Subject: Ready-built 66 mm indoor video quadcopter

Hello,

We supply indoor flying clubs and hobby shops with ready-built craft and spares. They ask for a tiny brushless whoop: a quadcopter with ducted propellers, flown by video link through halls and living rooms. We expect to sell 300 a year.

It belongs to the 66 mm class, measured across the diagonal between motor axes. Ready to fly, it must fit a 100 × 100 × 50 mm case pocket and weigh no more than 40 g. At full throttle it should lift at least one and a half times its own weight. One 3.7 V cell should give three minutes of gentle flight at a mean 12 W.

The clubs already own cells, propellers, radios and goggles. The cells hold 205 mAh, measure 11 × 6 × 49 mm, weigh 5.6 g, give 9 A steadily and end in a two-pin PH plug of 2.0 mm pitch. The propellers have three blades, are 31 mm across and push onto a 1.0 mm shaft. The radios speak DSMX. The goggles receive 5.8 GHz, where 25 mW is our legal limit.

The craft will hit walls, door frames and floors, in rooms at 10 to 30 °C. Reckon with knocks of 30 g, on the ducts or upside down on the camera. It should fly on afterwards, with the cell still in place. If the radio link drops, the propellers must stop. A club member must be able to change a motor or a duct at the table with small screwdrivers and no soldering iron.

Each craft should cost us no more than €240, with at most €6,000 of tooling in all. Our maker is a small machining and plastics shop that also assembles electronics. It cannot cut carbon fibre, and its moulds are plain two-part ones without slides.

Kind regards

---

**What 40 g and one small cell allow**

The 66 mm diagonal puts neighbouring rotors 66/√2 = 46.7 mm apart. At the 40 g limit, one and a half times the weight is 60 g of lift, or 15 g a rotor. The cell holds 0.205 Ah × 3.7 V = 0.76 Wh. At 12 W that lasts 3.8 minutes, or 3.0 with a fifth left in the cell.

I reckon with 37 g flying. A 30 g knock is then 0.037 × 9.81 × 30 = 10.9 N, so I load a duct from the side, and the camera from above, with 11 N. For strength I take 0.2 N of lift on each propeller.

**Keeping the stack under 50 mm**

The cell lies lengthwise under a flat plate. The speed controller sits level with the plate, in an opening. The flight controller is 3.2 mm above it, then come the receiver and the camera. The antenna's tip ends 44.7 mm above the floor.

Two other layouts lose on height. On a closed, stiffer plate, the speed controller would have to stand clear of its own motor plugs: 5.3 mm of plug and 0.8 mm of board take the tip to 50.8 mm. With the cell above the boards, its 6 mm does the same, because the motors already set the ground line.

**Blades inside the ring**

With the motor seat at plate level, the blades would turn 12.1 to 15.4 mm above the plate, and a ring would have to climb to them. I drop the seat's upper face 8.3 mm below the plate's top. The blades then turn 3.8 to 7.1 mm above the plate, inside a ring 7.5 mm high. Three sloping spokes, 2 mm wide, carry the seat. The bore is 32.6 mm, which leaves 0.8 mm at the blade tips. The wall is 0.6 mm, with a flared lip 1 mm thick at its edge.

With half that gap, and wall and lip both 0.5 mm, I estimate that the ring would close on the blades at 5 N, under half of a knock. The gap is therefore doubled. The thicker section also has 1.37 times the second moment of area against bending inward, of which the larger ring gives back 6%. That makes 5 × 2 × 1.37/1.06 = 12.9 N. The lip's outer edge stays at 17.9 mm radius, because the board stack has to pass it on the way in.

A single moulded frame would need fewer screws, but a cracked ring would scrap it all, and its mould would eat into the €6,000. Four identical acetal ducts are turned and then milled, with no tooling of their own. Each takes three M1 screws from below, 2 mm deep. If one of them took a whole 11 N knock, the bearing pressure would be 11/(1 × 2) = 5.5 MPa, which acetal bears easily.

**A plate without carbon**

The plate is 1 mm aluminium 7075, routed from sheet and painted. Glass-epoxy laminate has under a third of its modulus, about 22 against 72 GPa. Equal bending stiffness would take 1.5 mm of it, which weighs the same (1.5 × 1.85 = 2.8). No inside corner is tighter than 0.8 mm radius, so a 1.5 mm cutter can follow the outline and the opening.

**Direct drive at 45,000 rpm**

The propeller sits straight on a bought 0705 outrunner of 15,000 rpm/V. It turns 55,500 rpm unloaded at 3.7 V, and about 45,000 under load, where I estimate 18 g of lift. A 10,000 rpm/V winding tops out at 37,000 rpm even unloaded. Lift goes with the square of speed, so it would give 18 × (37/45)² = 12 g, short of the 15 g.

The motor gives 0.64 mN m an ampere: 1.9 mN m at its rated 3 A and 3.2 at 5 A. The propeller needs about 1 mN m. Two bronze bushes carry the shaft, and a clip under the lower one takes the thrust. Three M1.4 screws hold the motor to its seat.

**Two boards, because the ducts take the corners**

One board with the area of both would be about 30 mm square. Its corners would reach 6.5 mm past the inner edges of the forks that carry the ducts, and so into the ducts themselves. So there are two, joined by an eight-pin header. The speed controller has four channels of 5 A. The flight controller carries the gyro, a 5 V converter for camera and receiver, and a buzzer.

The stack hangs on two soft TPU carriers, to keep rotor vibration of 450 to 750 Hz from the gyro. I estimate the stack's own frequencies at 150 to 410 Hz. The highest is too close to 450 to isolate well. Isolation only starts below 450/√2 = 318 Hz, so the carriers need softer TPU or slimmer wings before release.

**Gripping the cell and the camera**

Both are held by stretched TPU. The shop's two-part moulds can make these pieces if screw holes that lie across the draw are drilled afterwards.

Two closed loops hold the cell, each 0.2 mm a side too small and stretched 4%. I estimate 17 N of grip from the pair. A 30 g knock on the 5.6 g cell pulls with 1.65 N.

The camera, bought with its 25 mW transmitter, pushes into a hood from behind and stops against the window's rim. Three lips close behind it. The hood tilts it 20° up, so the picture is level when the craft flies 20° nose down. The lens stays well behind the front ducts, which meet a wall first.

**Wires and what must unplug**

Twelve 0.8 mm motor wires run beside the cell to four keyed plugs under the speed controller. The battery lead loops under the rear left duct and is soldered to the controller's tail. Receiver and camera have plugs too.

**Order of assembly and repair**

1. Screw ducts, cell holders and standoffs to the plate from below.
2. Fit the motors.
3. Build the board stack aside, lower it in, screw its carriers from below, and plug in the motors.
4. Solder the battery lead to the open tail.
5. Stick on the receiver. Push the camera into its hood, screw the holder to the standoffs and plug the camera in.
6. Plug in a loose cell to check direction and link loss, and unplug it. Then press on the propellers, slide in the cell from the front and plug it in.

To change a motor, pull its propeller and plug and undo three screws. A duct takes three more, one of which also holds an ear of a cell holder.

**Check against the brief**

- **66 mm class:** met. Opposite motor axes are 66 mm apart.
- **Case pocket:** met. The craft is 82.5 mm wide, about 89 mm long with the lead's loop, and 44.7 mm high.
- **Mass, 40 g:** not shown yet. The estimate is 37 g, and the missing fuse adds to it, so a complete craft must be weighed.
- **Lift:** to be tested. 4 × 18 g over 37 g gives 1.9. The gap at the blade tips costs some of that; the need is 1.5 × 37/4 = 13.9 g a rotor.
- **Three minutes:** to be tested. It works out at 3.0 in gentle flight, and hard flying will be shorter. That leaves nothing in hand if the gap at the blade tips takes the mean above 12 W.
- **Clubs' cells, propellers, radios and goggles:** met, but for the cells' plug, whose warmth is still open, and the propellers' hubs, which may crack. The loops fit an 11 × 6 mm cell, the shaft is 1.0 mm, the receiver is DSMX, and the camera sends 25 mW, the legal limit, at 5.8 GHz. The propeller's press fit stresses its hub to an estimated 17 MPa, which is high for polycarbonate, so this stays open: hubs must be left on their shafts and checked for cracks before release, and the shaft ground thinner if they split.
- **30 g knocks:** the cell's grip is ample on paper. The ducts are to be tested: by estimate a ring closes on the blades at 12.9 N, against a knock of 10.9 N. An upside-down landing is to be tested: the antenna stands about 5 mm above the hood and touches first. If it doesn't spring back unharmed, the hood's guard must be made taller.
- **Stop on link loss:** to be tested with the firmware.
- **Repair without soldering:** met for motors and ducts.
- **10 to 30 °C:** to be tested. I estimate the speed controller runs 50 °C above the room in a hover. In a 30 °C room that is 80 °C, 2.1 mm above a cell that should stay under 60 °C. Whether the cell needs a heat shield has to be worked out. Harder flying relies on the rotors' draught.
- **€240 and €6,000:** not costed. Quotes for 300 craft and the moulds must settle both. Machined ducts, one duct for all corners, three small moulds and bought motors and camera serve it.
- **Shop limits:** met. There is no carbon, and no mould needs a slide.

Two hazards stay open in the supply. Full throttle draws about 8 A through a battery plug taken as good for 4.5 A steadily with solid pins. The PH catalogue lists only 2 A, so the firmware holds the mean current to 4.5 A, and the plug's warmth is to be tested in a 30 °C room before release. Even gentle flight takes 12/3.7 = 3.2 A, so if the plug overheats at that, the lead and the clubs' cells both need a bigger one, and the need to fly their cells as they are is missed. There is also no fuse in the motors' supply, so that nothing cuts out in the air. A short there could set the cell alight, so before release the battery lead needs a fuse that carries full throttle and the brief surge as the rotors spool up, but blows on a short; its rating has to be worked out and tried, and it costs a little voltage. The model doesn't have these changes yet: it still has the present battery plug, and lacks the fuse.

design.py (build123d, millimetres) builds the pieces and their assembly, and ends with product, the parts list, where each made piece names the folder of its shop programs. Its other words: bodies: what moves as one, the first standing still; joins: how the copies of a body hold; joints: a tree, each at 0 in the pose drawn; cables: drawn only; order: each copy with the way it comes from, and how far; show: about six seconds of the product at work; yearly: how many are made in a year; spec: the ratings, loads, sizes and flows of such a product; drives: what moves each axis; balances: it walks, flies, swims or balances. Part 1 of 2:

FILE: design.py
"""66 mm brushless whoop: a ducted one-cell quadcopter. The lens looks along -y, +x is its left side."""

import math

from build123d import *


# Rotors
wheelbase = 66
rotor_xy = wheelbase / 2 * math.cos(math.radians(45))
duct_turn = 3.5  # each duct's inboard spoke, off the diagonal
# name: side in x, side in y, sense (1: anticlockwise from above), angle of a blade, angle of a bell spoke
rotors = {"front left": (1, -1, -1, 112, -40), "front right": (-1, -1, 1, 82, -5), "rear right": (-1, 1, -1, 109, -61), "rear left": (1, 1, 1, 38, -24)}

# Screws: cross-recessed pan heads; M1 forms its own thread in plastics, M1.4 is to JCIS 10-70
frame_head_d, frame_head_h = 1.8, 0.5
frame_screw_d, frame_screw_pitch, frame_pilot_d, frame_clear_d = 1, 0.25, 0.8, 1.2
short_screw_l, long_screw_l = 3, 4
machine_screw_d, machine_screw_pitch, machine_head_d, machine_clear_d = 1.4, 0.3, 2.5, 1.5
motor_screw_l, motor_head_h = 3, 0.5
stack_screw_l, stack_head_h = 6, 0.8
nut_af, nut_h = 3, 1.2  # DIN 934 M1.4; soldered under the speed controller, where the motor sockets leave no room for a spanner

# Duct; z = 0 is the ring's underside, +x runs along the inboard spoke
bore_r, duct_wall, ring_h = 16.3, 0.6, 7.5  # 0.8 mm round the blades, which by estimate a knock of 30 g doesn't close; to be tested
lip_r, lip_t, mouth_r, mouth_h, mouth_fillet, lip_fillet = 17.9, 1, 17.2, 2.2, 3.2, 1
ledge_h, window_r = 2, 15.7  # the lugs take two diameters of thread
seat_drop, seat_t, seat_r = 9.3, 1, 4.5
cone_top_r, cone_foot_r = 12.7, 6  # upper face of the spokes
under_top_r, under_foot_r = 12.7, 6.6  # their lower face
spokes, spoke_w, spoke_fillet = 3, 2, 2
lug_circle_r, lug_angle, lug_r, lug_fillet = 15.3, 58.5, 1.3, 1.3
motor_circle_d, seat_hole_d = 6.6, 3.2  # three M1.4 on 6.6, the whoop motor pattern

# Main plate
plate_t = 1
plate_half_w, plate_front, plate_rear = 20.5, -20.5, 22.7
fork_r, fork_root_angle, fork_tip_r, fork_taper = 18.3, 30, 1.5, 20
plate_fillet, tip_fillet = 1.5, 1
opening_half_w, opening_front, opening_rear, opening_fillet = 16, -18, 19.5, 0.8
plate_top = motor_head_h + seat_drop
plate_z = plate_top - plate_t

# Standoffs, on three corners of the 25.5 mm whoop square
standoff_at = 18
standoff_places = [(0, -standoff_at), (standoff_at, 0), (-standoff_at, 0)]
standoff_d, standoff_h, neck_d, neck_h, shoulder_h, standoff_chamfer, standoff_pad_r = 4, 7, 3, 1.8, 0.7, 0.2, 2.3

# Board stack, 16 x 16 mm hole pattern
stack_pitch, board_t, board_hole_d, board_chamfer = 16, 0.8, 1.6, 1.2
stack_places = [(sx * stack_pitch / 2, sy * stack_pitch / 2) for sx in (1, -1) for sy in (1, -1)]
esc_w, esc_l, esc_tab_w, esc_tab_l = 20, 22, 22, 12
esc_tail_w, esc_tail_l = 11.4, 3.4  # carries the battery lead's pads, behind the flight controller
fc_w, fc_l, fc_tab_w, fc_tab_l = 20, 20, 21.6, 11.6
probe_places, probe_hole_d = [(8.6, 5.1), (8.6, -4.8)], 0.6  # plated rings on the flight controller
stack_gap = 3.2
esc_z, fc_z = plate_top - board_t, plate_top + stack_gap
header_at, header_pins, header_pitch, header_pin_d, header_hole_d = (0, -5.7), 8, 1, 0.3, 0.5
header_w, header_h, header_socket_h, pin_tail, pin_reach = 1.5, 1, 2, 0.9, 1.8
battery_pads = {"plus": (-3.6, 11.8), "minus": (3.6, 11.8)}  # on top of the speed controller
buzzer_at, buzzer_w, buzzer_h, buzzer_port_d = (-3.3, -5), 4, 2, 0.8  # under the flight controller
receiver_pad_xs, camera_pad_xs, wire_pad_y = (-5.4, -4.2, -3), (-2.8, -4.4), -8.7  # under and on the flight controller

# Upright plugs: the socket's width, length and height, the plug's, the number of pins and their pitch
motor_connector = (3.4, 5.4, 3.6), (2.6, 4.6, 4.7), 3, 1.25  # Hirose DF13
camera_connector = (2.9, 4, 4.25), (2.1, 3.1, 5), 2, 1  # JST SH
contact_d, contact_l, key_w, socket_lead_in, plug_rim_h = 0.35, 2, 0.8, 0.2, 0.8
motor_pin_at, motor_pin_offset, motor_pin_hole_d = (9.9, 3.25), 0.5, 0.6  # the middle pin, under the speed controller

# Board carriers
carrier_t, post_d = 2, 3.2
carrier_knee, carrier_ear, carrier_waist = (10.6, 8.4), (15.3, 5.2), (14.2, 1.8)
wing_w, waist_w, ear_pad_r, wing_fillet = 2.8, 2.4, 1.5, 2
carrier_places = [(sx * carrier_ear[0], sy * carrier_ear[1]) for sx in (1, -1) for sy in (1, -1)]
carrier_posts, carrier_ears = stack_places[:2], carrier_places[:2]

# Cell and its holders
cell_w, cell_h, cell_front, cell_rear, cell_r = 11, 6, -27, 22, 2
nose_l, nose_w, nose_h = 3, 9.6, 3.6  # the pouch narrows to its sealed end
strap_t, strap_w, strap_drop, strap_lead_in, strap_fillet = 0.8, 2.6, 1.1, 0.3, 0.8
strap_grip = 0.2  # a side: the loop stretches 4%, and takes cells from 11 x 5.6 to 11.5 x 6.5
ear_t, ear_reach, ear_root_x, arm_t = 1, 1.4, 9.4, 1.4
cell_z = plate_z - strap_drop - strap_t - cell_h / 2
plug_w, plug_h, plug_l, plug_flange_l = 4.8, 3.5, 6, 1.5  # JST PH, 2.0 mm pitch
plug_pitch, plug_pin_d, plug_key_w, plug_grip = 2, 0.5, 1, 0.04
socket_w, socket_h, socket_l = 5.9, 4.6, 6
shrink_t, shrink_from, shrink_to, shrink_neck_w, shrink_neck_h = 0.25, 26.2, 36, 4.2, 2.4
lead_d, motor_wire_d, camera_wire_d, receiver_wire_d = 1.3, 0.8, 0.9, 0.6

# Motor, size 0705; z = 0 is the base's underside, +x the way the leads leave
motor_z = motor_head_h + seat_t
foot_d, foot_h, base_boss_d = 2.4, 2.3, 4.4
tube_d, bush_d, bush_l, flange_d, flange_t, bush_bore = 3, 2, 1.5, 2.8, 0.3, 1.04
recess_d, recess_h, stator_seat_d = 3.1, 0.8, 3.6
stator_d, stator_h, stator_z, teeth, tooth_w, yoke_d, shoe_t, slot_gap = 7, 5, 3.2, 9, 0.55, 3.8, 0.35, 0.5
coil_from, coil_to, coil_t = 2, 3.05, 0.4
bell_d, bell_wall, bell_z, bell_h, rim_h, rim_bore_d, spigot_h = 10.2, 0.4, 3.1, 5.2, 0.4, 8.2, 0.3
bell_hub_d, bell_hub_z, bell_hub_top, bell_boss_d, bell_top = 3.8, 9, 10, 2.6, 10.5
bell_spoke_w, bell_groove_w, bell_groove_h = 2, 0.5, 0.25
magnets, magnet_t, magnet_angle = 12, 1, 25
shaft_d, shaft_from, shaft_to, groove_d = 1, -0.3, 15, 0.7
clip_z, clip_t, clip_d, washer_d, washer_t, thrust_washer_t = 0.1, 0.2, 2, 2, 0.15, 0.45
sleeve_from, sleeve_to, sleeve_w, sleeve_h, sleeve_z = 3.4, 7.2, 2.9, 1.4, 1.2

# Propeller; z = 0 is the foot of its post, +x runs along a blade
prop_d, blades = 31, 3
prop_bore, prop_grip_d, prop_grip_l, prop_lead_in = 1.04, 0.97, 3.4, 0.4  # three flats grip the 1 mm shaft, 0.03 tight, and go on and off with about 30 N
hub_d, hub_wall, hub_z, hub_top, hub_fillet, prop_post_d, hub_draft = 6.7, 0.8, 1.3, 7.1, 1.3, 2.8, 1
blade_camber, trailing_y = 0.3, -1.8
blade_foil = [(0, 0.25), (0.2, 0.6), (0.45, 0.92), (0.7, 1), (0.88, 0.8), (0.97, 0.42)]  # share of the chord from the trailing edge, share of the thickness
# x, leading edge y, leading edge z, trailing edge z, thickness
blade_rows = [(1.8, 1.7, 4.8, 1.6, 0.7), (3.5, 2.5, 4.9, 1.6, 0.6), (5.7, 3.1, 4.9, 1.6, 0.5), (8.4, 3.2, 4.7, 1.7, 0.4), (11.5, 2.7, 4.3, 2.1, 0.35), (16, 1.6, 3.6, 2.9, 0.3)]

# Camera holder; z = 0 is the legs' underside. The hood's frame: x across, y back along the lens, z up its face
holder_z = plate_top + standoff_h
leg_t, leg_end_r, front_leg_half_w, side_leg_half_w, leg_fillet, edge_break = 1.5, 2.2, 4.2, 3.4, 2, 0.3
camera_tilt, hood_y, hood_z = 20, -5.9, 6
hood_w, hood_h, hood_d, hood_r, roof_d, roof_clip = 18.6, 15.3, 9.3, 0.9, 10.3, 2.3
window_w, window_h, window_z, window_d = 14, 12, 2.2, 2  # with the camera in
hood_grip = 0.15  # a side: the hood stretches round the camera's boards
mould_draft = 0.5
shut_off_draft = 3  # where the mould's halves slide shut on each other, as above the antenna's notch
pedestal_w, pedestal_front, pedestal_rear, pedestal_h = 4.6, -8.3, 2.8, 4.4
saddle_w, saddle_l = 13, 4.8
guard_x, guard_d, guard_notch_d, guard_rib_w, guard_r, guard_blend = -2.4, 8.8, 7, 1.7, 0.4, 0.4
guard_front, guard_rear = (5.4, 4.4, 2.3, 0.2), (11, 8.6, 4.6, 0.6)  # width at the root and at the top, height, depth of the trough
antenna_slot_w, tab_clear = 5.2, 0.4
barb_h, barb_land, barb_press = 0.6, 0.5, 0.1  # square-faced lips behind the camera keep it against the window's rim
barbs = [(-6, 6, -1), (-6.5, -5.2, 1), (0.4, 4.2, 1)]  # from x, to x, on the floor (-1) or the roof (1)

# Camera unit, in the hood's frame
camera_w, camera_board_t = 14.8, 0.8
transmitter_y, tab_w, tab_top, sensor_w = 6.3, 4.4, 17, 4
lens_z, lens_d, lens_front, lens_l, lens_neck_d, lens_rim_d, glass_d = 7.6, 10, -6, 3.4, 7, 8, 3.6
mount_w, mount_t, mount_collar_d, mount_collar_l = 8.6, 1.6, 8, 1
antenna_d, antenna_from, antenna_to, whip_d, whip_to = 4.4, 12.5, 18.7, 1.5, 26.4
button_at, button_size = (5.9, 12.6), (2.8, 2.9, 2.4)
camera_socket_at = (1.5, 4.8)  # on the transmitter's back
camera_back, pocket_z = transmitter_y + camera_board_t, window_z + window_h / 2
pocket_w, pocket_h = camera_w - 2 * hood_grip, window_h - 2 * hood_grip

# Receiver
receiver_at, receiver_w, receiver_l, receiver_t = (-2, -7.5), 12, 13, 0.6
tape_at, tape_w, tape_l, tape_t = (0.4, -4.3), 6.8, 6.4, 1.5  # right under the camera holder's pedestal
receiver_z = fc_z + board_t + tape_t
receiver_socket_x, receiver_socket_size, receiver_plug_size = -5.3, (5, 3.6, 2.9), (4, 5, 2.2)  # JST SH, three pins

LOW = (Align.CENTER, Align.CENTER, Align.MIN)
FLIP = Rot(180, 0, 0)
hood_frame = Pos(0, hood_y, hood_z) * Rot(-camera_tilt, 0, 0)


def polar(r, angle):
    return r * math.cos(math.radians(angle)), r * math.sin(math.radians(angle))


def duct_place(sx, sy, z=0.0):
    """The duct in that corner, its +x along the inboard spoke."""
    x, y = polar(1, 45 - duct_turn)
    return Pos(sx * rotor_xy, sy * rotor_xy, z) * Rot(0, 0, math.degrees(math.atan2(-sy * y, -sx * x)))


def motor_place(sx, sy):
    """The motor on its seat, with its leads toward the centre line."""
    return duct_place(sx, sy, motor_z) * Rot(0, 0, -sx * sy * 180 / spokes)


def motor_socket_place(sx, sy):
    """The middle of that motor's socket, which hangs under the speed controller."""
    return Pos(sx * (motor_pin_at[0] - motor_pin_offset), sy * motor_pin_at[1], esc_z) * Rot(0, 0, 90 - 90 * sx) * FLIP


corners = [r[:2] for r in rotors.values()]
lug_places = [polar(lug_circle_r, a) for a in (0, lug_angle, -lug_angle)]
fork_holes = [[tuple((duct_place(*c) * Pos(*p)).position)[:2] for p in lug_places] for c in corners]
strap_x, strap_y = (abs(v) for v in fork_holes[0][0])
header_places = [(header_at[0], header_at[1] + ((header_pins - 1) / 2 - k) * header_pitch) for k in range(header_pins)]
motor_pin_ys = [motor_pin_at[1] + k * motor_connector[3] for k in (-1, 0, 1)]


def facing(y, z=0.0, x=0.0):
    """A plane across y, whose sketch has x across and z up; it extrudes toward -y."""
    return Plane(origin=(x, y, z), x_dir=(1, 0, 0), z_dir=(0, -1, 0))


def corners_of(sketch, hollow):
    """The sharp corners of the sketch at hand: the hollow ones, or those that stand out."""
    found = []
    for face in sketch.faces():
        ends = [(edge @ t, (edge % t) * (1 - 2 * t)) for edge in face.edges() for t in (0, 1)]
        for vertex in face.vertices():
            between = sum((way for at, way in ends if (at - Vector(vertex)).length < 1e-4), Vector())
            if between.length > 0.3 and face.is_inside(Vector(vertex) + between * 0.02) != hollow:
                found.append(vertex)
    return found


def link(a, b, width):
    """A round-ended bar from a to b, in the sketch at hand."""
    with BuildLine(mode=Mode.PRIVATE) as path:
        Line(a, b)
    return SlotArc(path.wire(), width, mode=Mode.PRIVATE)


# Airframe

def plate_outline():
    with BuildSketch() as fork:
        tip = Vector(*lug_places[1])
        blend = tip + Vector(*polar(fork_tip_r, lug_angle + fork_taper))
        with BuildLine():
            back = TangentArc(blend, polar(fork_r, fork_root_angle), tangent=polar(1, lug_angle + fork_taper - 90))
            Polyline(back @ 1, (fork_r, 0), (0, 0), tip, blend)
        make_face()
        mirror(about=Plane.XZ)
    with BuildSketch() as outline:
        with Locations((0, (plate_front + plate_rear) / 2)):
            Rectangle(2 * plate_half_w, plate_rear - plate_front)
        with Locations(*[duct_place(*c) for c in corners]):
            add(fork.sketch)
            Circle(window_r, mode=Mode.SUBTRACT)
        with Locations(*[p for holes in fork_holes for p in holes]):
            Circle(fork_tip_r)
        hollows = corners_of(outline, True)
        fillet([v for v in hollows if math.hypot(abs(v.X) - rotor_xy, abs(v.Y) - rotor_xy) > bore_r], plate_fillet)
        fillet(corners_of(outline, True), tip_fillet)
    return outline.sketch


def plate_opening():
    with BuildSketch() as opening:
        with Locations((0, (opening_front + opening_rear) / 2)):
            Rectangle(2 * opening_half_w, opening_rear - opening_front)
        with Locations(*[duct_place(*c) for c in corners]):
            Circle(fork_r, mode=Mode.SUBTRACT)
        with Locations(standoff_places[0]):
            Circle(standoff_pad_r, mode=Mode.SUBTRACT)
        for x, y in carrier_places:
            add(link((x, y), (x, 2 * y), 2 * ear_pad_r), mode=Mode.SUBTRACT)
        fillet(corners_of(opening, False), opening_fillet)
    return opening.sketch


plate_holes = [p for holes in fork_holes for p in holes] + standoff_places + carrier_places


def make_main_plate():
    outline, opening = plate_outline(), plate_opening()
    with BuildPart() as plate:
        extrude(outline, plate_t, dir=(0, 0, 1))
        extrude(opening, plate_t, dir=(0, 0, 1), mode=Mode.SUBTRACT)
        with Locations(*[(x, y, plate_t) for x, y in plate_holes]):
            Hole(frame_clear_d / 2)
    return plate.part


def duct_windows():
    with BuildSketch() as windows:
        Circle(window_r)
        Circle(seat_r, mode=Mode.SUBTRACT)
        with PolarLocations(0, spokes):
            Rectangle(lip_r, spoke_w, align=(Align.MIN, Align.CENTER), mode=Mode.SUBTRACT)
        fillet(windows.vertices().filter_by(lambda v: abs(v.Y) > 0.1), spoke_fillet)
        with Locations(*lug_places[1:]):
            Circle(lug_r, mode=Mode.SUBTRACT)
        fillet(corners_of(windows, False), lug_fillet)
    return windows.sketch


def duct_profile():
    wall_r, floor = bore_r + duct_wall, seat_t - seat_drop
    with BuildSketch(Plane.XZ) as profile:
        with BuildLine():
            under = Polyline((0, floor), (0, -seat_drop), (under_foot_r, -seat_drop), (under_top_r, 0), (wall_r, 0), (wall_r, ring_h - lip_t - lip_fillet))
            flare = RadiusArc(under @ 1, (lip_r, ring_h - lip_t), lip_fillet)
            lip = Polyline(flare @ 1, (lip_r, ring_h), (mouth_r, ring_h))
            mouth = RadiusArc(lip @ 1, (bore_r, ring_h - mouth_h), -mouth_fillet)
            Polyline(mouth @ 1, (bore_r, ledge_h), (cone_top_r, ledge_h), (cone_foot_r, floor), (0, floor))
        make_face()
    return profile.sketch


def make_duct():
    profile, windows = duct_profile(), duct_windows()
    with BuildPart() as duct:
        revolve(profile, Axis.Z)
        extrude(windows, seat_drop, both=True, mode=Mode.SUBTRACT)
        with Locations((0, 0, seat_t - seat_drop)):
            Hole(seat_hole_d / 2, seat_t)
            with PolarLocations(motor_circle_d / 2, spokes):
                Hole(machine_clear_d / 2, seat_t)
        with Locations(*lug_places):
            Cylinder(frame_pilot_d / 2, ledge_h, align=LOW, mode=Mode.SUBTRACT)
    return duct.part


def make_standoff():
    r, c = standoff_d / 2, standoff_chamfer
    with BuildPart() as standoff:
        with BuildSketch(Plane.XZ):
            Polygon((0, 0), (r - c, 0), (r, c), (r, standoff_h - neck_h - shoulder_h), (neck_d / 2, standoff_h - neck_h), (neck_d / 2, standoff_h - c), (neck_d / 2 - c, standoff_h), (0, standoff_h), align=None)
        revolve(axis=Axis.Z)
        with Locations((0, 0, standoff_h)):
            Hole(frame_pilot_d / 2)
        chamfer(standoff.edges().filter_by(GeomType.CIRCLE).filter_by(lambda e: e.radius < frame_pilot_d), c)
    return standoff.part


def make_board_carrier():
    """The wing on the +x side: its posts keep the boards apart, its ears are screwed to the plate."""
    with BuildPart() as carrier:
        with BuildSketch() as wing:
            for a, b, width in ((carrier_posts[0], carrier_knee, wing_w), (carrier_knee, carrier_ear, wing_w), (carrier_ear, carrier_waist, waist_w), (carrier_waist, (carrier_waist[0], 0), waist_w)):
                add(link(a, b, width))
            mirror(about=Plane.XZ)
            fillet(corners_of(wing, True), wing_fillet)
        extrude(amount=carrier_t)
        with Locations(*carrier_posts):
            Cylinder(post_d / 2, stack_gap, align=LOW)
            Cylinder(board_hole_d / 2, stack_gap, align=LOW, mode=Mode.SUBTRACT)
        with Locations(*carrier_ears):
            Cylinder(frame_pilot_d / 2, carrier_t, align=LOW, mode=Mode.SUBTRACT)
    return carrier.part


def make_battery_holder():
    """A closed loop on two ears, unstretched; y = 0 is the face on the plate, and the cell runs along z."""
    middle, end = cell_z - plate_z, strap_x + ear_reach
    w, h, r = cell_w - 2 * strap_grip, cell_h - 2 * strap_grip, cell_r - strap_grip
    side = w / 2 + strap_t
    shoulder = -ear_t - (ear_root_x - side)
    with BuildPart() as holder:
        with BuildSketch() as frame:
            with BuildLine():
                arm = arm_t * math.sqrt(2)
                Polyline((w / 2, shoulder - strap_t), (ear_root_x, -ear_t), (end, -ear_t), (end, 0), (ear_root_x + ear_t - arm, 0), (w / 2 - strap_t, shoulder - 2 * strap_t + arm), close=True)
            make_face()
            mirror(about=Plane.YZ)
            with Locations((0, middle)):
                RectangleRounded(2 * side, h + 2 * strap_t, r + strap_t)
                fillet(corners_of(frame, True), strap_fillet)
                RectangleRounded(w, h, r, mode=Mode.SUBTRACT)
        extrude(amount=strap_w)
        chamfer([e for face in holder.faces().filter_by(Plane.XY) for e in face.inner_wires()[0].edges()], strap_lead_in)
        with Locations(*[facing(0, strap_w / 2, s * strap_x) for s in (1, -1)]):
            Cylinder(frame_clear_d / 2, ear_t, align=LOW, mode=Mode.SUBTRACT)
    return holder.part


def guard_section(y, root_w, top_w, height, trough):
    """The antenna guard across the hood's roof: a hump with a rib along each edge, whose flanks sweep into the roof."""
    top, edge, root = hood_h + height, top_w / 2, hood_h - 0.2
    with BuildSketch(facing(y, 0, guard_x)) as section:
        with BuildLine():
            flank = SagittaArc((root_w / 2 + guard_blend, root), (edge, top), guard_blend * height / guard_rear[2])
            Polyline(flank @ 1, (edge - 0.6 * guard_rib_w, top), (edge - guard_rib_w, top - trough), (0, top - trough), (0, root), flank @ 0)
        make_face()
        mirror(about=Plane.YZ)
        fillet(section.vertices().group_by(Axis.Y)[-1], guard_r)
    return section.sketch


def tapered_bar(x, z, width, height, tip_y, root_y):
    """Along y: of that section at its tip, and wider toward its root by the shut-off draft."""
    spread = 2 * abs(root_y - tip_y) * math.tan(math.radians(shut_off_draft))
    with BuildPart() as bar:
        for y, more in ((tip_y, 0), (root_y, spread)):
            with BuildSketch(facing(y, z, x)):
                Rectangle(width + more, height + more)
        loft(ruled=True)
    return bar.part


def antenna_notch():
    return tapered_bar(guard_x, hood_h, antenna_slot_w, hood_h, guard_notch_d, roof_d)


def make_hood():
    """Unstretched."""
    sections, notch = [guard_section(edge_break, *guard_front), guard_section(guard_d, *guard_rear)], antenna_notch()
    FROM_FRONT, STANDING = (Align.CENTER, Align.MIN, Align.CENTER), (Align.CENTER, Align.MIN, Align.MIN)
    floor, roof = pocket_z - pocket_h / 2, pocket_z + pocket_h / 2
    with BuildPart() as hood:
        with BuildSketch(facing(guard_d, hood_h / 2)) as outline:
            RectangleRounded(hood_w, hood_h, hood_r)
        extrude(amount=guard_d, taper=mould_draft)
        extrude(outline.sketch, guard_d - hood_d)
        chamfer(hood.edges().group_by(Axis.Y)[0], edge_break)
        with BuildSketch(Plane.XY.offset(roof)):
            edge = hood_w / 2 - hood_r
            Polygon((-edge, hood_d), (edge - roof_clip / 2, hood_d), (edge - roof_clip, roof_d), (-edge, roof_d), align=None)
        extrude(amount=hood_h - roof)
        loft(sections, ruled=True)
        with Locations((0, 0, pocket_z)):
            Box(window_w - 2 * hood_grip, roof_d, pocket_h, align=FROM_FRONT, mode=Mode.SUBTRACT)
        with Locations((0, window_d, pocket_z)):
            Box(pocket_w, roof_d, pocket_h, align=FROM_FRONT, mode=Mode.SUBTRACT)
        with Locations((guard_x, transmitter_y - tab_clear, floor)):
            Box(antenna_slot_w, roof_d, tab_top + tab_clear - floor, align=STANDING, mode=Mode.SUBTRACT)
        add(notch, mode=Mode.SUBTRACT)
        for start, end, side in barbs:
            with BuildSketch(Plane.YZ.offset(start)):
                face, wall = camera_back - barb_press, pocket_z + side * pocket_h / 2
                Polygon((face, wall), (hood_d, wall), (face + barb_land, wall - side * barb_h), (face, wall - side * barb_h), align=None)
            extrude(amount=end - start, dir=(1, 0, 0))
    return hood.part


def make_camera_holder():
    hood = hood_frame * make_hood()
    under = lambda y: hood_z - (y - hood_y) * math.tan(math.radians(camera_tilt)) + 0.3  # just inside the hood's floor
    saddle_front = pedestal_rear - saddle_l
    pedestal = [(hood_y + 0.6, under(hood_y + 0.6)), (pedestal_front + 0.5, pedestal_h), (pedestal_front, leg_t), (pedestal_front, 0)]
    saddle = [(saddle_front, under(saddle_front)), (saddle_front, 0)]
    with BuildPart() as holder:
        with BuildSketch() as legs:
            for (x, y), half in zip(standoff_places, (front_leg_half_w, side_leg_half_w, side_leg_half_w)):
                with Locations(Rot(0, 0, math.degrees(math.atan2(y, x)))):
                    Polygon((0, -half), (standoff_at, -leg_end_r), (standoff_at, leg_end_r), (0, half), align=None)
            with Locations(*standoff_places):
                Circle(leg_end_r)
            fillet(corners_of(legs, True), leg_fillet)
        extrude(amount=leg_t)
        chamfer(holder.edges().group_by(Axis.Z)[-1], edge_break)
        for front, width in ((pedestal, pedestal_w), (saddle, saddle_w)):
            with BuildPart():
                with BuildSketch(Plane.YZ):
                    Polygon((side_leg_half_w, 0), (pedestal_rear, under(pedestal_rear)), *front, align=None)
                extrude(amount=width / 2, both=True)
                with BuildSketch(facing(side_leg_half_w)):
                    Rectangle(width, 2 * hood_h)
                extrude(amount=standoff_at, taper=2 * mould_draft, mode=Mode.INTERSECT)
        add(hood)
        with Locations(*standoff_places):
            Cylinder(frame_clear_d / 2, leg_t, align=LOW, mode=Mode.SUBTRACT)
    return holder.part


# Propellers

def blade_line(row, y):
    """Height of the blade's middle surface at y."""
    _, lead_y, lead_z, trail_z, _ = row
    f = (y - trailing_y) / (lead_y - trailing_y)
    return trail_z + f * (lead_z - trail_z) + 4 * blade_camber * f * (1 - f)


def blade_section(row, sense):
    """A cambered foil: a round nose, thickest at three tenths of the chord, and a fine trailing edge."""
    ys = [trailing_y + share * (row[1] - trailing_y) for share, _ in blade_foil]
    upper, lower = ([(sense * y, blade_line(row, y) + side * t * row[4] / 2) for y, (_, t) in zip(ys, blade_foil)] for side in (1, -1))
    with BuildSketch(Plane.YZ.offset(row[0])) as section:
        with BuildLine():
            Spline(*upper)
            ThreePointArc(upper[-1], (sense * row[1], row[2]), lower[-1])
            Spline(*lower[::-1])
            Line(lower[0], upper[0])
        make_face()
    return section.sketch


def make_propeller(sense):
    sections = [blade_section(row, sense) for row in blade_rows]
    lean, roof = math.tan(math.radians(hub_draft)), hub_top - hub_wall
    with BuildPart() as blade:
        loft(sections)
        Cylinder(prop_d / 2, hub_top, align=LOW, mode=Mode.INTERSECT)
    with BuildPart() as propeller:
        with Locations((0, 0, hub_z)):
            Cylinder(hub_d / 2, hub_top - hub_z, align=LOW)
        fillet(propeller.edges().sort_by(Axis.Z)[-1], hub_fillet)
        with PolarLocations(0, blades):
            add(blade.part)
        with BuildSketch(Plane.XZ) as hollow:
            inner = hub_d / 2 - hub_wall
            Polygon((0, 0), (inner + lean * hub_z, 0), (inner - lean * (roof - hub_z), roof), (0, roof), align=None)
            fillet(hollow.vertices().group_by(Axis.Y)[-1].sort_by(Axis.X)[-1], hub_fillet - hub_wall)
        revolve(axis=Axis.Z, mode=Mode.SUBTRACT)
        Cone(prop_post_d / 2, prop_post_d / 2 + lean * roof, roof, align=LOW)
        with BuildSketch():
            Circle(prop_bore / 2 - 0.01)
            RegularPolygon(prop_grip_d / 2, blades, major_radius=False, mode=Mode.INTERSECT)
        extrude(amount=hub_top, mode=Mode.SUBTRACT)
        with BuildSketch(Plane.XZ):
            r, guide_l = prop_bore / 2, shaft_to - bell_top - prop_grip_l
            Polygon((0, 0), (r + prop_lead_in, 0), (r, prop_lead_in), (r, guide_l - prop_lead_in), (prop_grip_d / 2 - 0.02, guide_l + 0.1), (0, guide_l + 0.1), align=None)
        revolve(axis=Axis.Z, mode=Mode.SUBTRACT)
    return propeller.part


def make_propeller_ccw():
    return make_propeller(1)


def make_propeller_cw():
    return make_propeller(-1)


# Boards

def board_outline(width, length, tab_w, tab_l, tail_w=0, tail_l=0):
    with BuildSketch() as outline:
        Rectangle(width, length)
        chamfer(outline.vertices(), board_chamfer)
        step = (tab_w - width) / 2
        half = [(width / 2, -tab_l / 2 - step), (tab_w / 2, -tab_l / 2), (tab_w / 2, tab_l / 2), (width / 2, tab_l / 2 + step)]
        Polygon(*half, *[(-x, -y) for x, y in half], align=None)
        if tail_w:
            half = [(tail_w / 2 + step, length / 2), (tail_w / 2, length / 2 + step), (tail_w / 2, length / 2 + tail_l)]
            Polygon(*half, *[(-x, y) for x, y in reversed(half)], align=None)
    return outline.sketch


def make_board(outline, pin_places, pin_hole_d):
    with BuildPart() as board:
        extrude(outline, board_t)
        for places, d in ((stack_places, board_hole_d), (header_places, header_hole_d), (pin_places, pin_hole_d)):
            with Locations(*places):
                Cylinder(d / 2, board_t, align=LOW, mode=Mode.SUBTRACT)
    return board.part


def make_speed_controller():
    motor_pins = [(sx * motor_pin_at[0], sy * y) for sx, sy in corners for y in motor_pin_ys]
    return make_board(board_outline(esc_w, esc_l, esc_tab_w, esc_tab_l, esc_tail_w, esc_tail_l), motor_pins, motor_pin_hole_d)


def make_flight_controller():
    return make_board(board_outline(fc_w, fc_l, fc_tab_w, fc_tab_l), probe_places, probe_hole_d)


def plug_seat(connector):
    """Height of the socket's floor."""
    return connector[0][2] - contact_l - 1


def make_socket(connector, offset=0, tail=0):
    """Stands on z = 0, its pins in a row along y at x = offset; a slot in the wall on -x takes the plug's key."""
    (w, l, h), (inner_w, inner_l, _), pins, pitch = connector
    floor = plug_seat(connector)
    with BuildPart() as socket:
        Box(w, l, h, align=LOW)
        with Locations((0, 0, floor)):
            Box(inner_w, inner_l - plug_grip, h, align=LOW, mode=Mode.SUBTRACT)
        chamfer(socket.faces().sort_by(Axis.Z)[-1].inner_wires()[0].edges(), socket_lead_in)
        with Locations((-w / 2, 0, floor)):
            Box(w, key_w, h, align=LOW, mode=Mode.SUBTRACT)
        with Locations((offset, 0, -tail)), GridLocations(0, pitch, 1, pins):
            Cylinder(contact_d / 2, tail + floor + contact_l, align=LOW)
    return socket.part


def make_plug(connector, offset=0):
    """In its socket's frame."""
    (outer_w, outer_l, _), (w, l, h), pins, pitch = connector
    floor = plug_seat(connector)
    with BuildPart() as plug:
        with BuildSketch(Plane.XY.offset(floor)):
            Rectangle(w, l)
            Rectangle(outer_w / 2, key_w - 0.1, align=(Align.MAX, Align.CENTER))
        extrude(amount=h)
        with Locations((0, 0, floor + h - plug_rim_h)):
            Box(w, outer_l, plug_rim_h, align=LOW)
        with Locations((offset, 0, floor)), GridLocations(0, pitch, 1, pins):
            Cylinder(contact_d / 2, contact_l, align=LOW, mode=Mode.SUBTRACT)
    return plug.part


def make_stack_header():
    with BuildPart() as header:
        Box(header_w, header_pins * header_pitch, header_h, align=LOW)
        with Locations((0, 0, -pin_tail)), GridLocations(0, header_pitch, 1, header_pins):
            Cylinder(header_pin_d / 2, pin_tail + header_h + pin_reach, align=LOW)
    return header.part


def make_stack_socket():
    with BuildPart() as socket:
        Box(header_w, header_pins * header_pitch, header_socket_h, align=LOW)
        with GridLocations(0, header_pitch, 1, header_pins):
            Cylinder(header_pin_d / 2, header_socket_h + pin_tail, align=LOW)
            Cylinder(header_pin_d / 2, pin_reach, align=LOW, mode=Mode.SUBTRACT)
    return socket.part


def make_buzzer():
    with BuildPart() as buzzer:
        Box(buzzer_w, buzzer_w, buzzer_h, align=LOW)
        with Locations((0, 0, buzzer_h)):
            Hole(buzzer_port_d / 2, buzzer_h / 4)
    return buzzer.part


def make_foam_tape():
    with BuildPart() as tape:
        with BuildSketch():
            RectangleRounded(tape_w, tape_l, 0.5)
        extrude(amount=tape_t)
    return tape.part


def make_receiver():
    """Its top is bare under the camera holder; the radio chip hangs underneath, beside the foam tape."""
    with BuildPart() as receiver:
        Box(receiver_w, receiver_l, receiver_t, align=LOW)
        with Locations((-3.5, 4, 0)):
            Box(4, 4, 0.8, align=(Align.CENTER, Align.CENTER, Align.MAX))
        with Locations((-5.2, -0.8, receiver_t), (-5.2, 1.3, receiver_t)):
            Box(0.8, 1.6, 0.6, align=LOW)
        with Locations((-3.7, -1.2, receiver_t), (-3.2, 1.4, receiver_t)):
            Box(0.5, 1, 0.3, align=LOW)
    return receiver.part


def make_receiver_socket():
    """Its mouth is at y = 0 and faces -y; it hangs under z = 0."""
    w, l, h = receiver_socket_size
    with BuildPart() as socket:
        Box(w, l, h, align=(Align.CENTER, Align.MIN, Align.MAX))
        with Locations((0, 0, -h / 2)):
            Box(receiver_plug_size[0] - plug_grip, receiver_plug_size[1] / 2, receiver_plug_size[2], align=(Align.CENTER, Align.MIN, Align.CENTER), mode=Mode.SUBTRACT)
    return socket.part


def make_receiver_plug():
    w, l, h = receiver_plug_size
    with BuildPart() as plug:
        Box(w, l, h)
        with Locations((0, -l / 2, 0)):
            Box(w + 0.6, 0.8, h, align=(Align.CENTER, Align.MIN, Align.CENTER))
        with Locations((0, -l / 2 + 1.6, h / 2)), GridLocations(1, 0, 3, 1):
            Box(0.4, 1.2, 0.6, mode=Mode.SUBTRACT)
    return plug.part


# Motor

def make_motor_base():
    with BuildPart() as base:
        with BuildSketch():
            Circle(base_boss_d / 2)
            with PolarLocations(motor_circle_d / 4, spokes, 180):
                SlotCenterToCenter(motor_circle_d / 2, foot_d)
            Rectangle(sleeve_from, foot_d, align=(Align.MIN, Align.CENTER))
        extrude(amount=foot_h)
        Cylinder(stator_seat_d / 2, stator_z, align=LOW)
        Cylinder(tube_d / 2, stator_z + stator_h, align=LOW)
        Cylinder(bush_d / 2, stator_z + stator_h, align=LOW, mode=Mode.SUBTRACT)
        Cylinder(recess_d / 2, recess_h, align=LOW, mode=Mode.SUBTRACT)
        with PolarLocations(motor_circle_d / 2, spokes, 180):
            Cylinder(machine_screw_d / 2, foot_h, align=LOW, mode=Mode.SUBTRACT)
    return base.part


def make_stator():
    with BuildPart() as stator:
        with BuildSketch():
            Circle(stator_d / 2)
            Circle(stator_d / 2 - shoe_t, mode=Mode.SUBTRACT)
            with PolarLocations(stator_d / 2, teeth, 180 / teeth):
                Rectangle(4 * shoe_t, slot_gap, mode=Mode.SUBTRACT)
            with PolarLocations(0, teeth):
                Rectangle((stator_d - shoe_t) / 2, tooth_w, align=(Align.MIN, Align.CENTER))
            Circle(yoke_d / 2)
            Circle(tube_d / 2, mode=Mode.SUBTRACT)
        extrude(amount=stator_h)
    return stator.part


def make_winding():
    """Nine coils and the ring of their joints; z = 0 is the stator's underside."""
    with BuildPart() as coil:
        with BuildSketch(Plane.YZ.offset(coil_from)):
            with Locations((0, stator_h / 2)):
                RectangleRounded(tooth_w + 2 * coil_t, stator_h + 2 * coil_t, coil_t)
                Rectangle(tooth_w, stator_h, mode=Mode.SUBTRACT)
        extrude(amount=coil_to - coil_from)
    with BuildPart() as winding:
        with BuildSketch(Plane.XY.offset(-1.5 * coil_t)):
            Circle(coil_from + 1.5 * coil_t)
            Circle(coil_from + coil_t / 2, mode=Mode.SUBTRACT)
        extrude(amount=coil_t)
        with PolarLocations(0, teeth):
            add(coil.part)
    return winding.part


def make_bush():
    with BuildPart() as bush:
        Cylinder(bush_d / 2, bush_l, align=LOW)
        Cylinder(flange_d / 2, flange_t, align=(Align.CENTER, Align.CENTER, Align.MAX))
        Hole(bush_bore / 2)
    return bush.part


def make_lead_sleeve():
    with BuildPart() as sleeve:
        with BuildSketch(Plane.YZ.offset(sleeve_from)):
            with Locations((0, sleeve_z)):
                SlotOverall(sleeve_w, sleeve_h)
        extrude(amount=sleeve_to - sleeve_from)
    return sleeve.part


def make_rotor_ring():
    with BuildPart() as ring:
        Cylinder(bell_d / 2, bell_h, align=LOW)
        Hole(bell_d / 2 - bell_wall)
    return ring.part


def make_magnet():
    with BuildPart() as magnet:
        with BuildSketch(Plane.XZ):
            with Locations((bell_d / 2 - bell_wall, 0)):
                Rectangle(magnet_t, bell_h - spigot_h, align=(Align.MAX, Align.MIN))
        revolve(axis=Axis.Z, revolution_arc=magnet_angle)
    return magnet.part


def make_bell_top():
    """In the motor's frame."""
    seam, r, inner = bell_z + bell_h, bell_d / 2, rim_bore_d / 2
    top, hub = seam + rim_h, bell_hub_d / 2
    with BuildPart() as spoke:
        with BuildSketch(Plane.XZ):
            Polygon((hub - 0.4, bell_hub_z + 0.2), (coil_to + 0.2, bell_hub_z - 0.1), (inner, seam), (r - bell_wall, seam), (r - bell_wall, top + 0.1), (hub - 0.4, bell_hub_top), align=None)
        extrude(amount=bell_spoke_w / 2, both=True)
        with BuildSketch(Plane.XZ):
            Polygon((hub - 0.4, bell_hub_top - bell_groove_h), (r - bell_wall, top + 0.1 - bell_groove_h), (r - bell_wall, bell_top), (hub - 0.4, bell_top), align=None)
        extrude(amount=bell_groove_w / 2, both=True, mode=Mode.SUBTRACT)
    with BuildPart() as bell:
        with BuildSketch(Plane.XZ):
            Polygon((inner, seam - spigot_h), (r - bell_wall, seam - spigot_h), (r - bell_wall, seam), (r, seam), (r, top - 0.15), (r - 0.15, top), (inner, top), align=None)
            Polygon((shaft_d / 2, bell_hub_z), (hub, bell_hub_z), (hub, bell_hub_top), (bell_boss_d / 2, bell_top), (shaft_d / 2, bell_top), align=None)
        revolve(axis=Axis.Z)
        with PolarLocations(0, spokes):
            add(spoke.part)
    return bell.part


def make_shaft():
    """In the motor's frame."""
    with BuildPart() as shaft:
        with Locations((0, 0, shaft_from)):
            Cylinder(shaft_d / 2, shaft_to - shaft_from, align=LOW)
        chamfer(shaft.edges().filter_by(GeomType.CIRCLE), 0.1)
        with BuildSketch(Plane.XY.offset(clip_z)):
            Circle(shaft_d)
            Circle(groove_d / 2, mode=Mode.SUBTRACT)
        extrude(amount=clip_t, mode=Mode.SUBTRACT)
    return shaft.part


def make_washer(thickness):
    with BuildPart() as washer:
        Cylinder(washer_d / 2, thickness, align=LOW)
        Hole(bush_bore / 2)
    return washer.part


def make_shaft_clip():
    with BuildPart() as clip:
        with BuildSketch():
            Circle(clip_d / 2)
            Circle(groove_d / 2, mode=Mode.SUBTRACT)
            Rectangle(clip_d, groove_d - 0.15, align=(Align.MIN, Align.CENTER), mode=Mode.SUBTRACT)
        extrude(amount=clip_t)
    return clip.part


# Camera unit: boards, button and lens mount in the hood's frame, lens and antenna along z from z = 0

def make_camera_board():
    back = window_d + camera_board_t
    with BuildPart() as board:
        with BuildSketch(facing(back, pocket_z)):
            Rectangle(camera_w, window_h)
        extrude(amount=camera_board_t)
        with BuildSketch(facing(window_d)):
            with Locations((5.1, 10.6), (6.3, 11.2), (5.2, 8), (6.3, 8.4), (-6.3, 10.2), (-6.3, 8.6)):
                Rectangle(0.6, 1.2)
            with Locations((0, lens_z)):
                Rectangle(sensor_w, sensor_w)
        extrude(amount=0.5)
        with BuildSketch(facing(transmitter_y, pocket_z)):
            with GridLocations(camera_w - 3, 0, 2, 1):
                Rectangle(1.3, 5)  # pin strips to the transmitter
        extrude(amount=transmitter_y - back)
    return board.part


def make_transmitter():
    with BuildPart() as board:
        with BuildSketch(facing(camera_back, window_z)):
            Rectangle(camera_w, window_h, align=(Align.CENTER, Align.MIN))
            with Locations((guard_x, 0)):
                Rectangle(tab_w, tab_top - window_z, align=(Align.CENTER, Align.MIN))
        extrude(amount=camera_board_t)
        with Locations((-1, camera_back, 9.4)):
            Box(5, 1, 5, align=(Align.CENTER, Align.MIN, Align.CENTER))  # transmitter chip
    return board.part


def make_channel_button():
    with BuildPart() as button:
        with Locations((button_at[0], camera_back, button_at[1])):
            Box(*button_size, align=(Align.CENTER, Align.MIN, Align.CENTER))
        with BuildSketch(button.faces().sort_by(Axis.Y)[-1]):
            Circle(0.6)
        extrude(amount=0.4)
    return button.part


def make_lens_mount():
    with BuildPart() as mount:
        with BuildSketch(facing(window_d, lens_z)):
            RectangleRounded(mount_w, mount_w, 0.5)
        extrude(amount=mount_t)
        with BuildSketch(facing(window_d, lens_z)):
            Circle(mount_collar_d / 2)
        extrude(amount=mount_t + mount_collar_l)
        with BuildSketch(facing(window_d, lens_z)):
            Circle(lens_neck_d / 2)  # M7 lens thread
        extrude(amount=mount_t + mount_collar_l, mode=Mode.SUBTRACT)
    return mount.part


def make_lens_barrel():
    """Along z, with its front at z = 0."""
    r, rim, neck, end = lens_d / 2, lens_rim_d / 2, lens_neck_d / 2, lens_front - window_d + 1
    with BuildPart() as barrel:
        with BuildSketch(Plane.XZ):
            Polygon((rim, 0), (r - 0.3, 0), (r, -0.3), (r, -lens_l), (neck, -lens_l - 0.5), (neck, end), (glass_d / 2, end), (glass_d / 2, -1), (rim, -1), align=None)
        revolve(axis=Axis.Z)
    return barrel.part


def make_lens_glass():
    rim = lens_rim_d / 2
    with BuildPart() as glass:
        with BuildSketch(Plane.XZ):
            with BuildLine():
                back = Polyline((0, 0), (0, -lens_l), (glass_d / 2, -lens_l), (glass_d / 2, -1), (rim, -1), (rim, -0.7), (glass_d / 2, -0.7))
                TangentArc((0, 0), back @ 1, tangent=(1, 0))
            make_face()
        revolve(axis=Axis.Z)
    return glass.part


def make_antenna_sleeve():
    with BuildPart() as sleeve:
        Cylinder(antenna_d / 2, antenna_to - antenna_from, align=LOW)
        Hole(whip_d / 2)
        with Locations((0, 0, antenna_to - antenna_from)):
            Hole(antenna_d / 2 - 0.4, 1.2)
    return sleeve.part


def make_antenna_whip():
    with BuildPart() as whip:
        Cylinder(whip_d / 2, whip_to - antenna_from, align=LOW)
        with Locations((0, 0, whip_to - antenna_from)):
            Hole(0.25, 0.3)
    return whip.part


# Cell and lead, along y about z = 0

def make_cell():
    with BuildPart() as cell:
        for y, size in ((cell_rear, (cell_w, cell_h, cell_r)), (cell_front + nose_l, (cell_w, cell_h, cell_r)), (cell_front, (nose_w, nose_h, 0.75 * cell_r))):
            with BuildSketch(facing(y)):
                RectangleRounded(*size)
        loft(ruled=True)
        fillet(cell.edges().group_by(Axis.Y)[0] + cell.edges().group_by(Axis.Y)[-1], cell_r / 2)
    return cell.part


def make_cell_plug():
    with BuildPart() as plug:
        with BuildSketch(facing(cell_rear + plug_flange_l)):
            Rectangle(socket_w, socket_h - 0.6)
        extrude(amount=plug_flange_l)
        with BuildSketch(facing(cell_rear + plug_l)):
            Rectangle(plug_w, plug_h)
            Rectangle(plug_key_w, socket_h / 2, align=(Align.CENTER, Align.MIN))
            with GridLocations(plug_pitch, 0, 2, 1):
                Circle(plug_pin_d / 2, mode=Mode.SUBTRACT)
        extrude(amount=plug_l - plug_flange_l)
    return plug.part


def make_lead_socket():
    mouth = cell_rear + plug_flange_l
    with BuildPart() as socket:
        with BuildSketch(facing(mouth + socket_l)):
            Rectangle(socket_w, socket_h)
        extrude(amount=socket_l)
        with BuildSketch(facing(cell_rear + plug_l)):
            Rectangle(plug_w - plug_grip, plug_h)
            Rectangle(plug_key_w, socket_h / 2, align=(Align.CENTER, Align.MIN))
        extrude(amount=plug_l, mode=Mode.SUBTRACT)
        with BuildSketch(facing(cell_rear + plug_l)):
            with GridLocations(plug_pitch, 0, 2, 1):
                Circle(plug_pin_d / 2)
        extrude(amount=plug_l / 2)
    return socket.part


def make_lead_shrink():
    back = cell_rear + plug_flange_l + socket_l
    wide, narrow = (socket_w + 2 * shrink_t, socket_h + 2 * shrink_t, shrink_t), (shrink_neck_w, shrink_neck_h, 1)
    with BuildPart() as shrink:
        for y, size in ((shrink_from, wide), (back + shrink_t, wide), (back + 1.5, narrow), (shrink_to, narrow)):
            with BuildSketch(facing(y)):
                RectangleRounded(*size)
        loft(ruled=True)
        with BuildSketch(facing(back)):
            Rectangle(socket_w, socket_h)
        extrude(amount=socket_l, mode=Mode.SUBTRACT)
        with BuildSketch(facing(shrink_to)):
            with GridLocations(plug_pitch, 0, 2, 1):
                Circle(lead_d / 2)
        extrude(amount=shrink_to - back, mode=Mode.SUBTRACT)
    return shrink.part


# Screws and nuts

def make_screw(d, length, head_d, head_h):
    with BuildPart() as screw:
        Cylinder(head_d / 2, head_h, align=LOW)
        fillet(screw.edges().sort_by(Axis.Z)[-1], 0.6 * head_h)
        Cylinder(d / 2, length, align=(Align.CENTER, Align.CENTER, Align.MAX))
        chamfer(screw.edges().sort_by(Axis.Z)[0], d / 8)
        for plane in (Plane.XZ, Plane.YZ):
            with BuildSketch(plane):
                Polygon((-d / 2, head_h), (-d / 8, head_h - d / 2), (d / 8, head_h - d / 2), (d / 2, head_h), align=None)
            extrude(amount=d / 8, both=True, mode=Mode.SUBTRACT)
    return screw.part


def make_frame_screw(length):
    return make_screw(frame_screw_d, length, frame_head_d, frame_head_h)


def make_nut():
    with BuildPart() as nut:
        with BuildSketch():
            RegularPolygon(nut_af / 2, 6, major_radius=False)
            Circle(machine_screw_d / 2, mode=Mode.SUBTRACT)
        extrude(amount=nut_h)
    return nut.part

camera_place = Pos(0, 0, holder_z) * hood_frame
camera_socket_place = camera_place * Pos(camera_socket_at[0], camera_back, camera_socket_at[1]) * Rot(-90, 0, 0) * Rot(0, 0, 90)

if __name__ == "__main__":
    seats = [motor_place(*c) for c in corners]
    bells = [Pos(sx * rotor_xy, sy * rotor_xy, motor_z) * Rot(0, 0, angle) for sx, sy, _, _, angle in rotors.values()]
    hubs = {sense: [Pos(sx * rotor_xy, sy * rotor_xy, motor_z + bell_top) * Rot(0, 0, angle) for sx, sy, s, angle, _ in rotors.values() if s == sense] for sense in (1, -1)}
    lens_place = camera_place * Pos(0, lens_front, lens_z) * Rot(90, 0, 0)
    antenna_place = camera_place * Pos(guard_x, camera_back + antenna_d / 2, antenna_from)
    socket_place = Pos(receiver_socket_x, receiver_at[1] - receiver_l / 2, receiver_z)
    cell_place = Pos(0, 0, cell_z)

    duct, standoff, strap, carrier = make_duct(), make_standoff(), make_battery_holder(), make_board_carrier()
    propeller_cw, propeller_ccw = make_propeller_cw(), make_propeller_ccw()
    base, stator, winding, bush, sleeve = make_motor_base(), make_stator(), make_winding(), make_bush(), make_lead_sleeve()
    ring, magnet, bell, shaft, clip = make_rotor_ring(), make_magnet(), make_bell_top(), make_shaft(), make_shaft_clip()
    thrust_washer, clip_washer = make_washer(thrust_washer_t), make_washer(washer_t)
    short_screw, long_screw = make_frame_screw(short_screw_l), make_frame_screw(long_screw_l)
    motor_socket, motor_plug = make_socket(motor_connector, motor_pin_offset, pin_tail), make_plug(motor_connector, motor_pin_offset)
    motor_screw = make_screw(machine_screw_d, motor_screw_l, machine_head_d, motor_head_h)
    stack_screw, nut = make_screw(machine_screw_d, stack_screw_l, machine_head_d, stack_head_h), make_nut()

    assembly = Compound(children=[
        Pos(0, 0, plate_z) * make_main_plate(),  # Main plate-1
        *[duct_place(*c, plate_top) * duct for c in corners],  # Duct
        *[Pos(*p, plate_z) * FLIP * short_screw for holes in fork_holes for p in holes[1:]],  # Short screw
        *[Pos(0, s * strap_y + strap_w / 2, plate_z) * Rot(90, 0, 0) * strap for s in (-1, 1)],  # Battery holder
        *[Pos(*holes[0], plate_z - ear_t) * FLIP * long_screw for holes in fork_holes],  # Long screw
        *[Pos(*p, plate_top) * standoff for p in standoff_places],  # Standoff
        *[Pos(*p, plate_z) * FLIP * long_screw for p in standoff_places],  # Long screw
        *[s * base for s in seats],  # Motor base
        *[s * Pos(0, 0, stator_z) * stator for s in seats],  # Motor stator
        *[s * Pos(0, 0, stator_z) * winding for s in seats],  # Motor winding
        *[s * p * bush for s in seats for p in (Pos(0, 0, recess_h), Pos(0, 0, stator_z + stator_h) * FLIP)],  # Motor bush
        *[s * sleeve for s in seats],  # Motor lead sleeve
        *[b * Pos(0, 0, bell_z) * ring for b in bells],  # Motor rotor ring
        *[b * Pos(0, 0, bell_z) * Rot(0, 0, k * 360 / magnets) * magnet for b in bells for k in range(magnets)],  # Motor magnet
        *[b * bell for b in bells],  # Motor bell top
        *[b * shaft for b in bells],  # Motor shaft
        *[b * Pos(0, 0, bell_hub_z - thrust_washer_t) * thrust_washer for b in bells],  # Motor thrust washer
        *[b * Pos(0, 0, clip_z + clip_t) * clip_washer for b in bells],  # Motor clip washer
        *[b * Pos(0, 0, clip_z) * clip for b in bells],  # Motor clip
        *[duct_place(*c, motor_head_h) * Pos(*polar(motor_circle_d / 2, k * 360 / spokes)) * FLIP * motor_screw for c in corners for k in range(spokes)],  # Motor screw
        *[h * propeller_cw for h in hubs[-1]],  # Propeller CW
        *[h * propeller_ccw for h in hubs[1]],  # Propeller CCW
        *[Pos(0, 0, plate_top) * Rot(0, 0, angle) * carrier for angle in (0, 180)],  # Board carrier
        *[Pos(*p, plate_z) * FLIP * short_screw for p in carrier_places],  # Short screw
        Pos(0, 0, esc_z) * make_speed_controller(),  # Speed controller-1
        *[motor_socket_place(*c) * motor_socket for c in corners],  # Motor socket
        *[motor_socket_place(*c) * motor_plug for c in corners],  # Motor plug
        Pos(*header_at, plate_top) * make_stack_header(),  # Stack header-1
        Pos(*header_at, fc_z - header_socket_h) * make_stack_socket(),  # Stack socket-1
        Pos(0, 0, fc_z) * make_flight_controller(),  # Flight controller-1
        Pos(*buzzer_at, fc_z) * FLIP * make_buzzer(),  # Buzzer-1
        *[Pos(*p, fc_z + board_t) * stack_screw for p in stack_places],  # Stack screw
        *[Pos(*p, esc_z - nut_h) * nut for p in stack_places],  # Stack nut
        Pos(*tape_at, fc_z + board_t) * make_foam_tape(),  # Foam tape-1
        Pos(*receiver_at, receiver_z) * make_receiver(),  # Receiver-1
        socket_place * make_receiver_socket(),  # Receiver socket-1
        socket_place * Pos(0, 0, -receiver_socket_size[2] / 2) * make_receiver_plug(),  # Receiver plug-1
        Pos(0, 0, holder_z) * make_camera_holder(),  # Camera holder-1
        *[Pos(*p, holder_z + leg_t) * long_screw for p in standoff_places],  # Long screw
        camera_place * make_camera_board(),  # Camera board-1
        camera_place * make_transmitter(),  # Video transmitter-1
        camera_place * make_channel_button(),  # Channel button-1
        camera_socket_place * make_socket(camera_connector),  # Camera socket-1
        camera_socket_place * make_plug(camera_connector),  # Camera plug-1
        camera_place * make_lens_mount(),  # Lens mount-1
        lens_place * make_lens_barrel(),  # Lens barrel-1
        lens_place * make_lens_glass(),  # Lens glass-1
        antenna_place * make_antenna_sleeve(),  # Antenna sleeve-1
        antenna_place * make_antenna_whip(),  # Antenna whip-1
        cell_place * make_cell(),  # Cell-1
        cell_place * make_cell_plug(),  # Cell plug-1
        cell_place * make_lead_socket(),  # Battery lead socket-1
        cell_place * make_lead_shrink(),  # Battery lead sleeve-1
    ])


def copies(name, *numbers):
    return [f"{name}-{n}" for n in numbers]


def span(name, last, first=1):
    return copies(name, *range(first, last + 1))


def thread(male, d, pitch, start, end):
    return {"male": male, "d": d, "pitch": pitch, "from": list(start), "to": list(end)}


def bought(name, material, finish, grams, *threads):
    return {"bought": name, "material": material, "finish": finish, "grams": grams, **({"threads": list(threads)} if threads else {})}


def frame_screw(length, grams):
    return bought(f"thread-forming pan head screw M1x{length} for plastics", "stainless steel 304", "stainless steel", grams, thread(True, frame_screw_d, -frame_screw_pitch, (0, 0, 0), (0, 0, -length)))


def machine_screw(length, grams):
    return bought(f"pan head screw M1.4x{length}, JCIS 10-70, pre-coated with thread lock", "stainless steel 304", "stainless steel", grams, thread(True, machine_screw_d, machine_screw_pitch, (0, 0, 0), (0, 0, -length)))


def fixed_parts(n):
    return [f"Motor {part}-{n}" for part in ("base", "stator", "winding", "lead sleeve")] + copies("Motor bush", 2 * n - 1, 2 * n)


def turning_parts(n):
    return [f"Motor {part}-{n}" for part in ("rotor ring", "bell top", "shaft", "thrust washer", "clip washer", "clip")] + span("Motor magnet", magnets * n, magnets * (n - 1) + 1)


def wire(d, colour, *points):
    """A wire through these points, whose z counts from the plate's top; at each it runs from the point before toward the next."""
    points = [Vector(p) + (0, 0, plate_top) for p in points]
    steps = [(b - a).normalized() for a, b in zip(points, points[1:])]
    ways = [(a + b).normalized() for a, b in zip(steps[:1] + steps, steps + steps[-1:])]
    return {"d": d, "finish": f"{colour} plastic", "through": [["frame", list(p), list(w)] for p, w in zip(points, ways)]}


def over_plate(place, *point):
    return (place * Pos(*point)).position - (0, 0, plate_top)


def plug_end(connector):
    return plug_seat(connector) + connector[1][2]


def motor_wires(sx, sy):
    """Three phases: out of the sleeve, under the fork, past the battery holder in the open, and up into their plug."""
    runs = [[(14.6, 26.5, -7.1), (12, 25.7, -6.6), (9.4, 23.4, -6.1), (7.6, 20.5, -5.8), (7.2, 16.5, -5.5), (7.6, 12.5, -6.7), (7.6, 9.9, -8), (8.3, 6.8, -8.8), (9.2, 5.3, -8.2)],
            [(14.5, 25.7, -6.8), (12, 24.7, -6.6), (9.6, 22.4, -6.4), (7.7, 19.3, -6.4), (7.2, 15.6, -6.6), (7.8, 11.9, -7.9), (8.4, 9.2, -8.7), (9.7, 5.7, -8.8), (9.8, 4.2, -8.1)],
            [(14.1, 24.8, -6.8), (11.9, 23.5, -6.7), (9.7, 21.1, -6.2), (8.2, 18, -6.2), (8.1, 14.3, -6.8), (8.9, 10.6, -7.4), (10, 7.5, -8.3), (10.6, 4.7, -8.9), (10.3, 2.9, -8.2)]]
    wires, end = [], esc_z - plate_top - plug_end(motor_connector)
    for k, run, pin_y in zip((-1, 0, 1), runs, motor_pin_ys[::-1]):
        out = [over_plate(motor_place(sx, sy), sleeve_to + ahead, sx * sy * k * motor_wire_d, sleeve_z) for ahead in (0, 0.3)]
        into_plug = [(motor_pin_at[0], pin_y, end - below) for below in (0.3, 0)]
        wires.append(wire(motor_wire_d, "black", *out, *[(sx * x, sy * y, z) for x, y, z in run + into_plug]))
    return wires


def receiver_wire(k, colour):
    x, y, z = receiver_socket_x + k - 1, receiver_at[1] - (receiver_l + receiver_plug_size[1]) / 2, receiver_z - plate_top - receiver_socket_size[2] / 2
    loop = [(x + a / 200, y - 1.9 * math.sin(math.radians(a)), z - 1.9 + 1.9 * math.cos(math.radians(a))) for a in range(15, 200, 30)]
    return wire(receiver_wire_d, colour, (x, y, z), *loop, (receiver_pad_xs[k], -13, 1.2), (receiver_pad_xs[k], -10.6, 2.1), (receiver_pad_xs[k], wire_pad_y, stack_gap - receiver_wire_d / 2))


def camera_wire(colour, pad_x, side, *run):
    start = (pad_x, wire_pad_y, stack_gap + board_t + camera_wire_d / 2)
    into_plug = [over_plate(camera_socket_place, 0, -side * camera_connector[3] / 2, plug_end(camera_connector) + out) for out in (0.6, 0)]
    return wire(camera_wire_d, colour, start, *run, *into_plug)


def battery_wire(colour, side, pole, *run):
    level = cell_z - plate_top
    return wire(lead_d, colour, (side * plug_pitch / 2, shrink_to, level), (side * plug_pitch / 2, shrink_to + 1.5, level), *run, (*battery_pads[pole], lead_d / 2))


MOTOR = "brushless outrunner motor 0705, 15000 KV, 3.7 V, 5 A"
PROPELLER = "three-blade whoop propeller 31 mm for a 1.0 mm shaft"
CAMERA = "FPV camera 600 TVL with 25 mW 5.8 GHz transmitter, 5 V 1 W"
RECEIVER = "DSMX receiver 2.4 GHz, 5 V 0.15 W"
CELL = "lithium polymer cell 1S 3.7 V 205 mAh 45C, 90C in bursts, with JST PH plug"
LEAD = "battery lead with JST PH socket, solid pins"
propellers = ["Propeller CW-1", "Propeller CCW-1", "Propeller CW-2", "Propeller CCW-2"]
camera_parts = [f"{part}-1" for part in ("Camera board", "Video transmitter", "Channel button", "Camera socket", "Lens mount", "Lens barrel", "Lens glass", "Antenna sleeve", "Antenna whip")]
UP, DOWN, FORWARD, BACK = [0, 0, 1], [0, 0, -1], [0, -1, 0], [0, 1, 0]
BEHIND_LENS = [0, *polar(1, -camera_tilt)]

product = {
    "name": "66 mm brushless whoop quadcopter",
    "yearly": 300,
    "pieces": {
        "Main plate": {"folder": "main_plate", "material": "aluminium 7075-T6", "finish": "#202022 paint"},
        "Duct": {"folder": "duct", "material": "acetal (POM)", "finish": "#f1efee plastic"},
        "Standoff": {"folder": "standoff", "material": "acetal (POM)", "finish": "#f1efee plastic"},
        # TPU: the carriers, on which the gyro floats, are of 85 Shore A, the holders of 95
        "Board carrier": {"folder": "board_carrier", "material": "TPU", "finish": "#dcd8d8 plastic"},
        "Battery holder": {"folder": "battery_holder", "material": "TPU", "finish": "#dcd8d8 plastic"},
        "Camera holder": {"folder": "camera_holder", "material": "TPU", "finish": "#c8201f plastic"},
        "Speed controller": {"folder": "speed_controller", "material": "FR4", "finish": "#a01820 plastic"},
        "Flight controller": {"folder": "flight_controller", "material": "FR4", "finish": "black plastic"},
        "Foam tape": {"folder": "foam_tape", "material": "foam", "finish": "black foam"},
        "Propeller CW": bought(f"{PROPELLER}, clockwise", "PC", "clear #e01038 plastic", 0.25),
        "Propeller CCW": bought(f"{PROPELLER}, anticlockwise", "PC", "clear #e01038 plastic", 0.25),
        "Motor base": bought(MOTOR, "aluminium 6061-T6", "#1f62c4 paint", 0.2, *[thread(False, machine_screw_d, machine_screw_pitch, (*p, 0), (*p, foot_h)) for p in (polar(motor_circle_d / 2, 180 + k * 360 / spokes) for k in range(spokes))]),
        "Motor stator": bought(MOTOR, "electrical steel M270-35A", "#3d5a35 paint", 0.65),
        "Motor winding": bought(MOTOR, "copper", "copper", 0.35),
        "Motor bush": bought(MOTOR, "sintered bronze", "bronze", 0.035),
        "Motor lead sleeve": bought(MOTOR, "PVC", "black plastic", 0.04),
        "Motor rotor ring": bought(MOTOR, "steel DC01", "#3a3a3c paint", 0.5),
        "Motor magnet": bought(MOTOR, "neodymium", "nickel", 0.06),
        "Motor bell top": bought(MOTOR, "aluminium 6061-T6", "#1f62c4 paint", 0.11),
        "Motor shaft": bought(MOTOR, "stainless steel 420", "stainless steel", 0.085),
        "Motor thrust washer": bought(MOTOR, "PTFE", "white plastic", 0.002),
        "Motor clip washer": bought(MOTOR, "brass C260", "brass", 0.003),
        "Motor clip": bought(MOTOR, "spring steel", "blackened steel", 0.004),
        "Stack header": bought("pin header 1x8, 1.0 mm", "PA6-GF30", "black plastic", 0.06),
        "Stack socket": bought("pin socket 1x8, 1.0 mm, low profile", "PA6-GF30", "black plastic", 0.08),
        "Buzzer": bought("magnetic buzzer MLT-4020, 3 V 70 mA, surface mount", "PA6", "black plastic", 0.1),
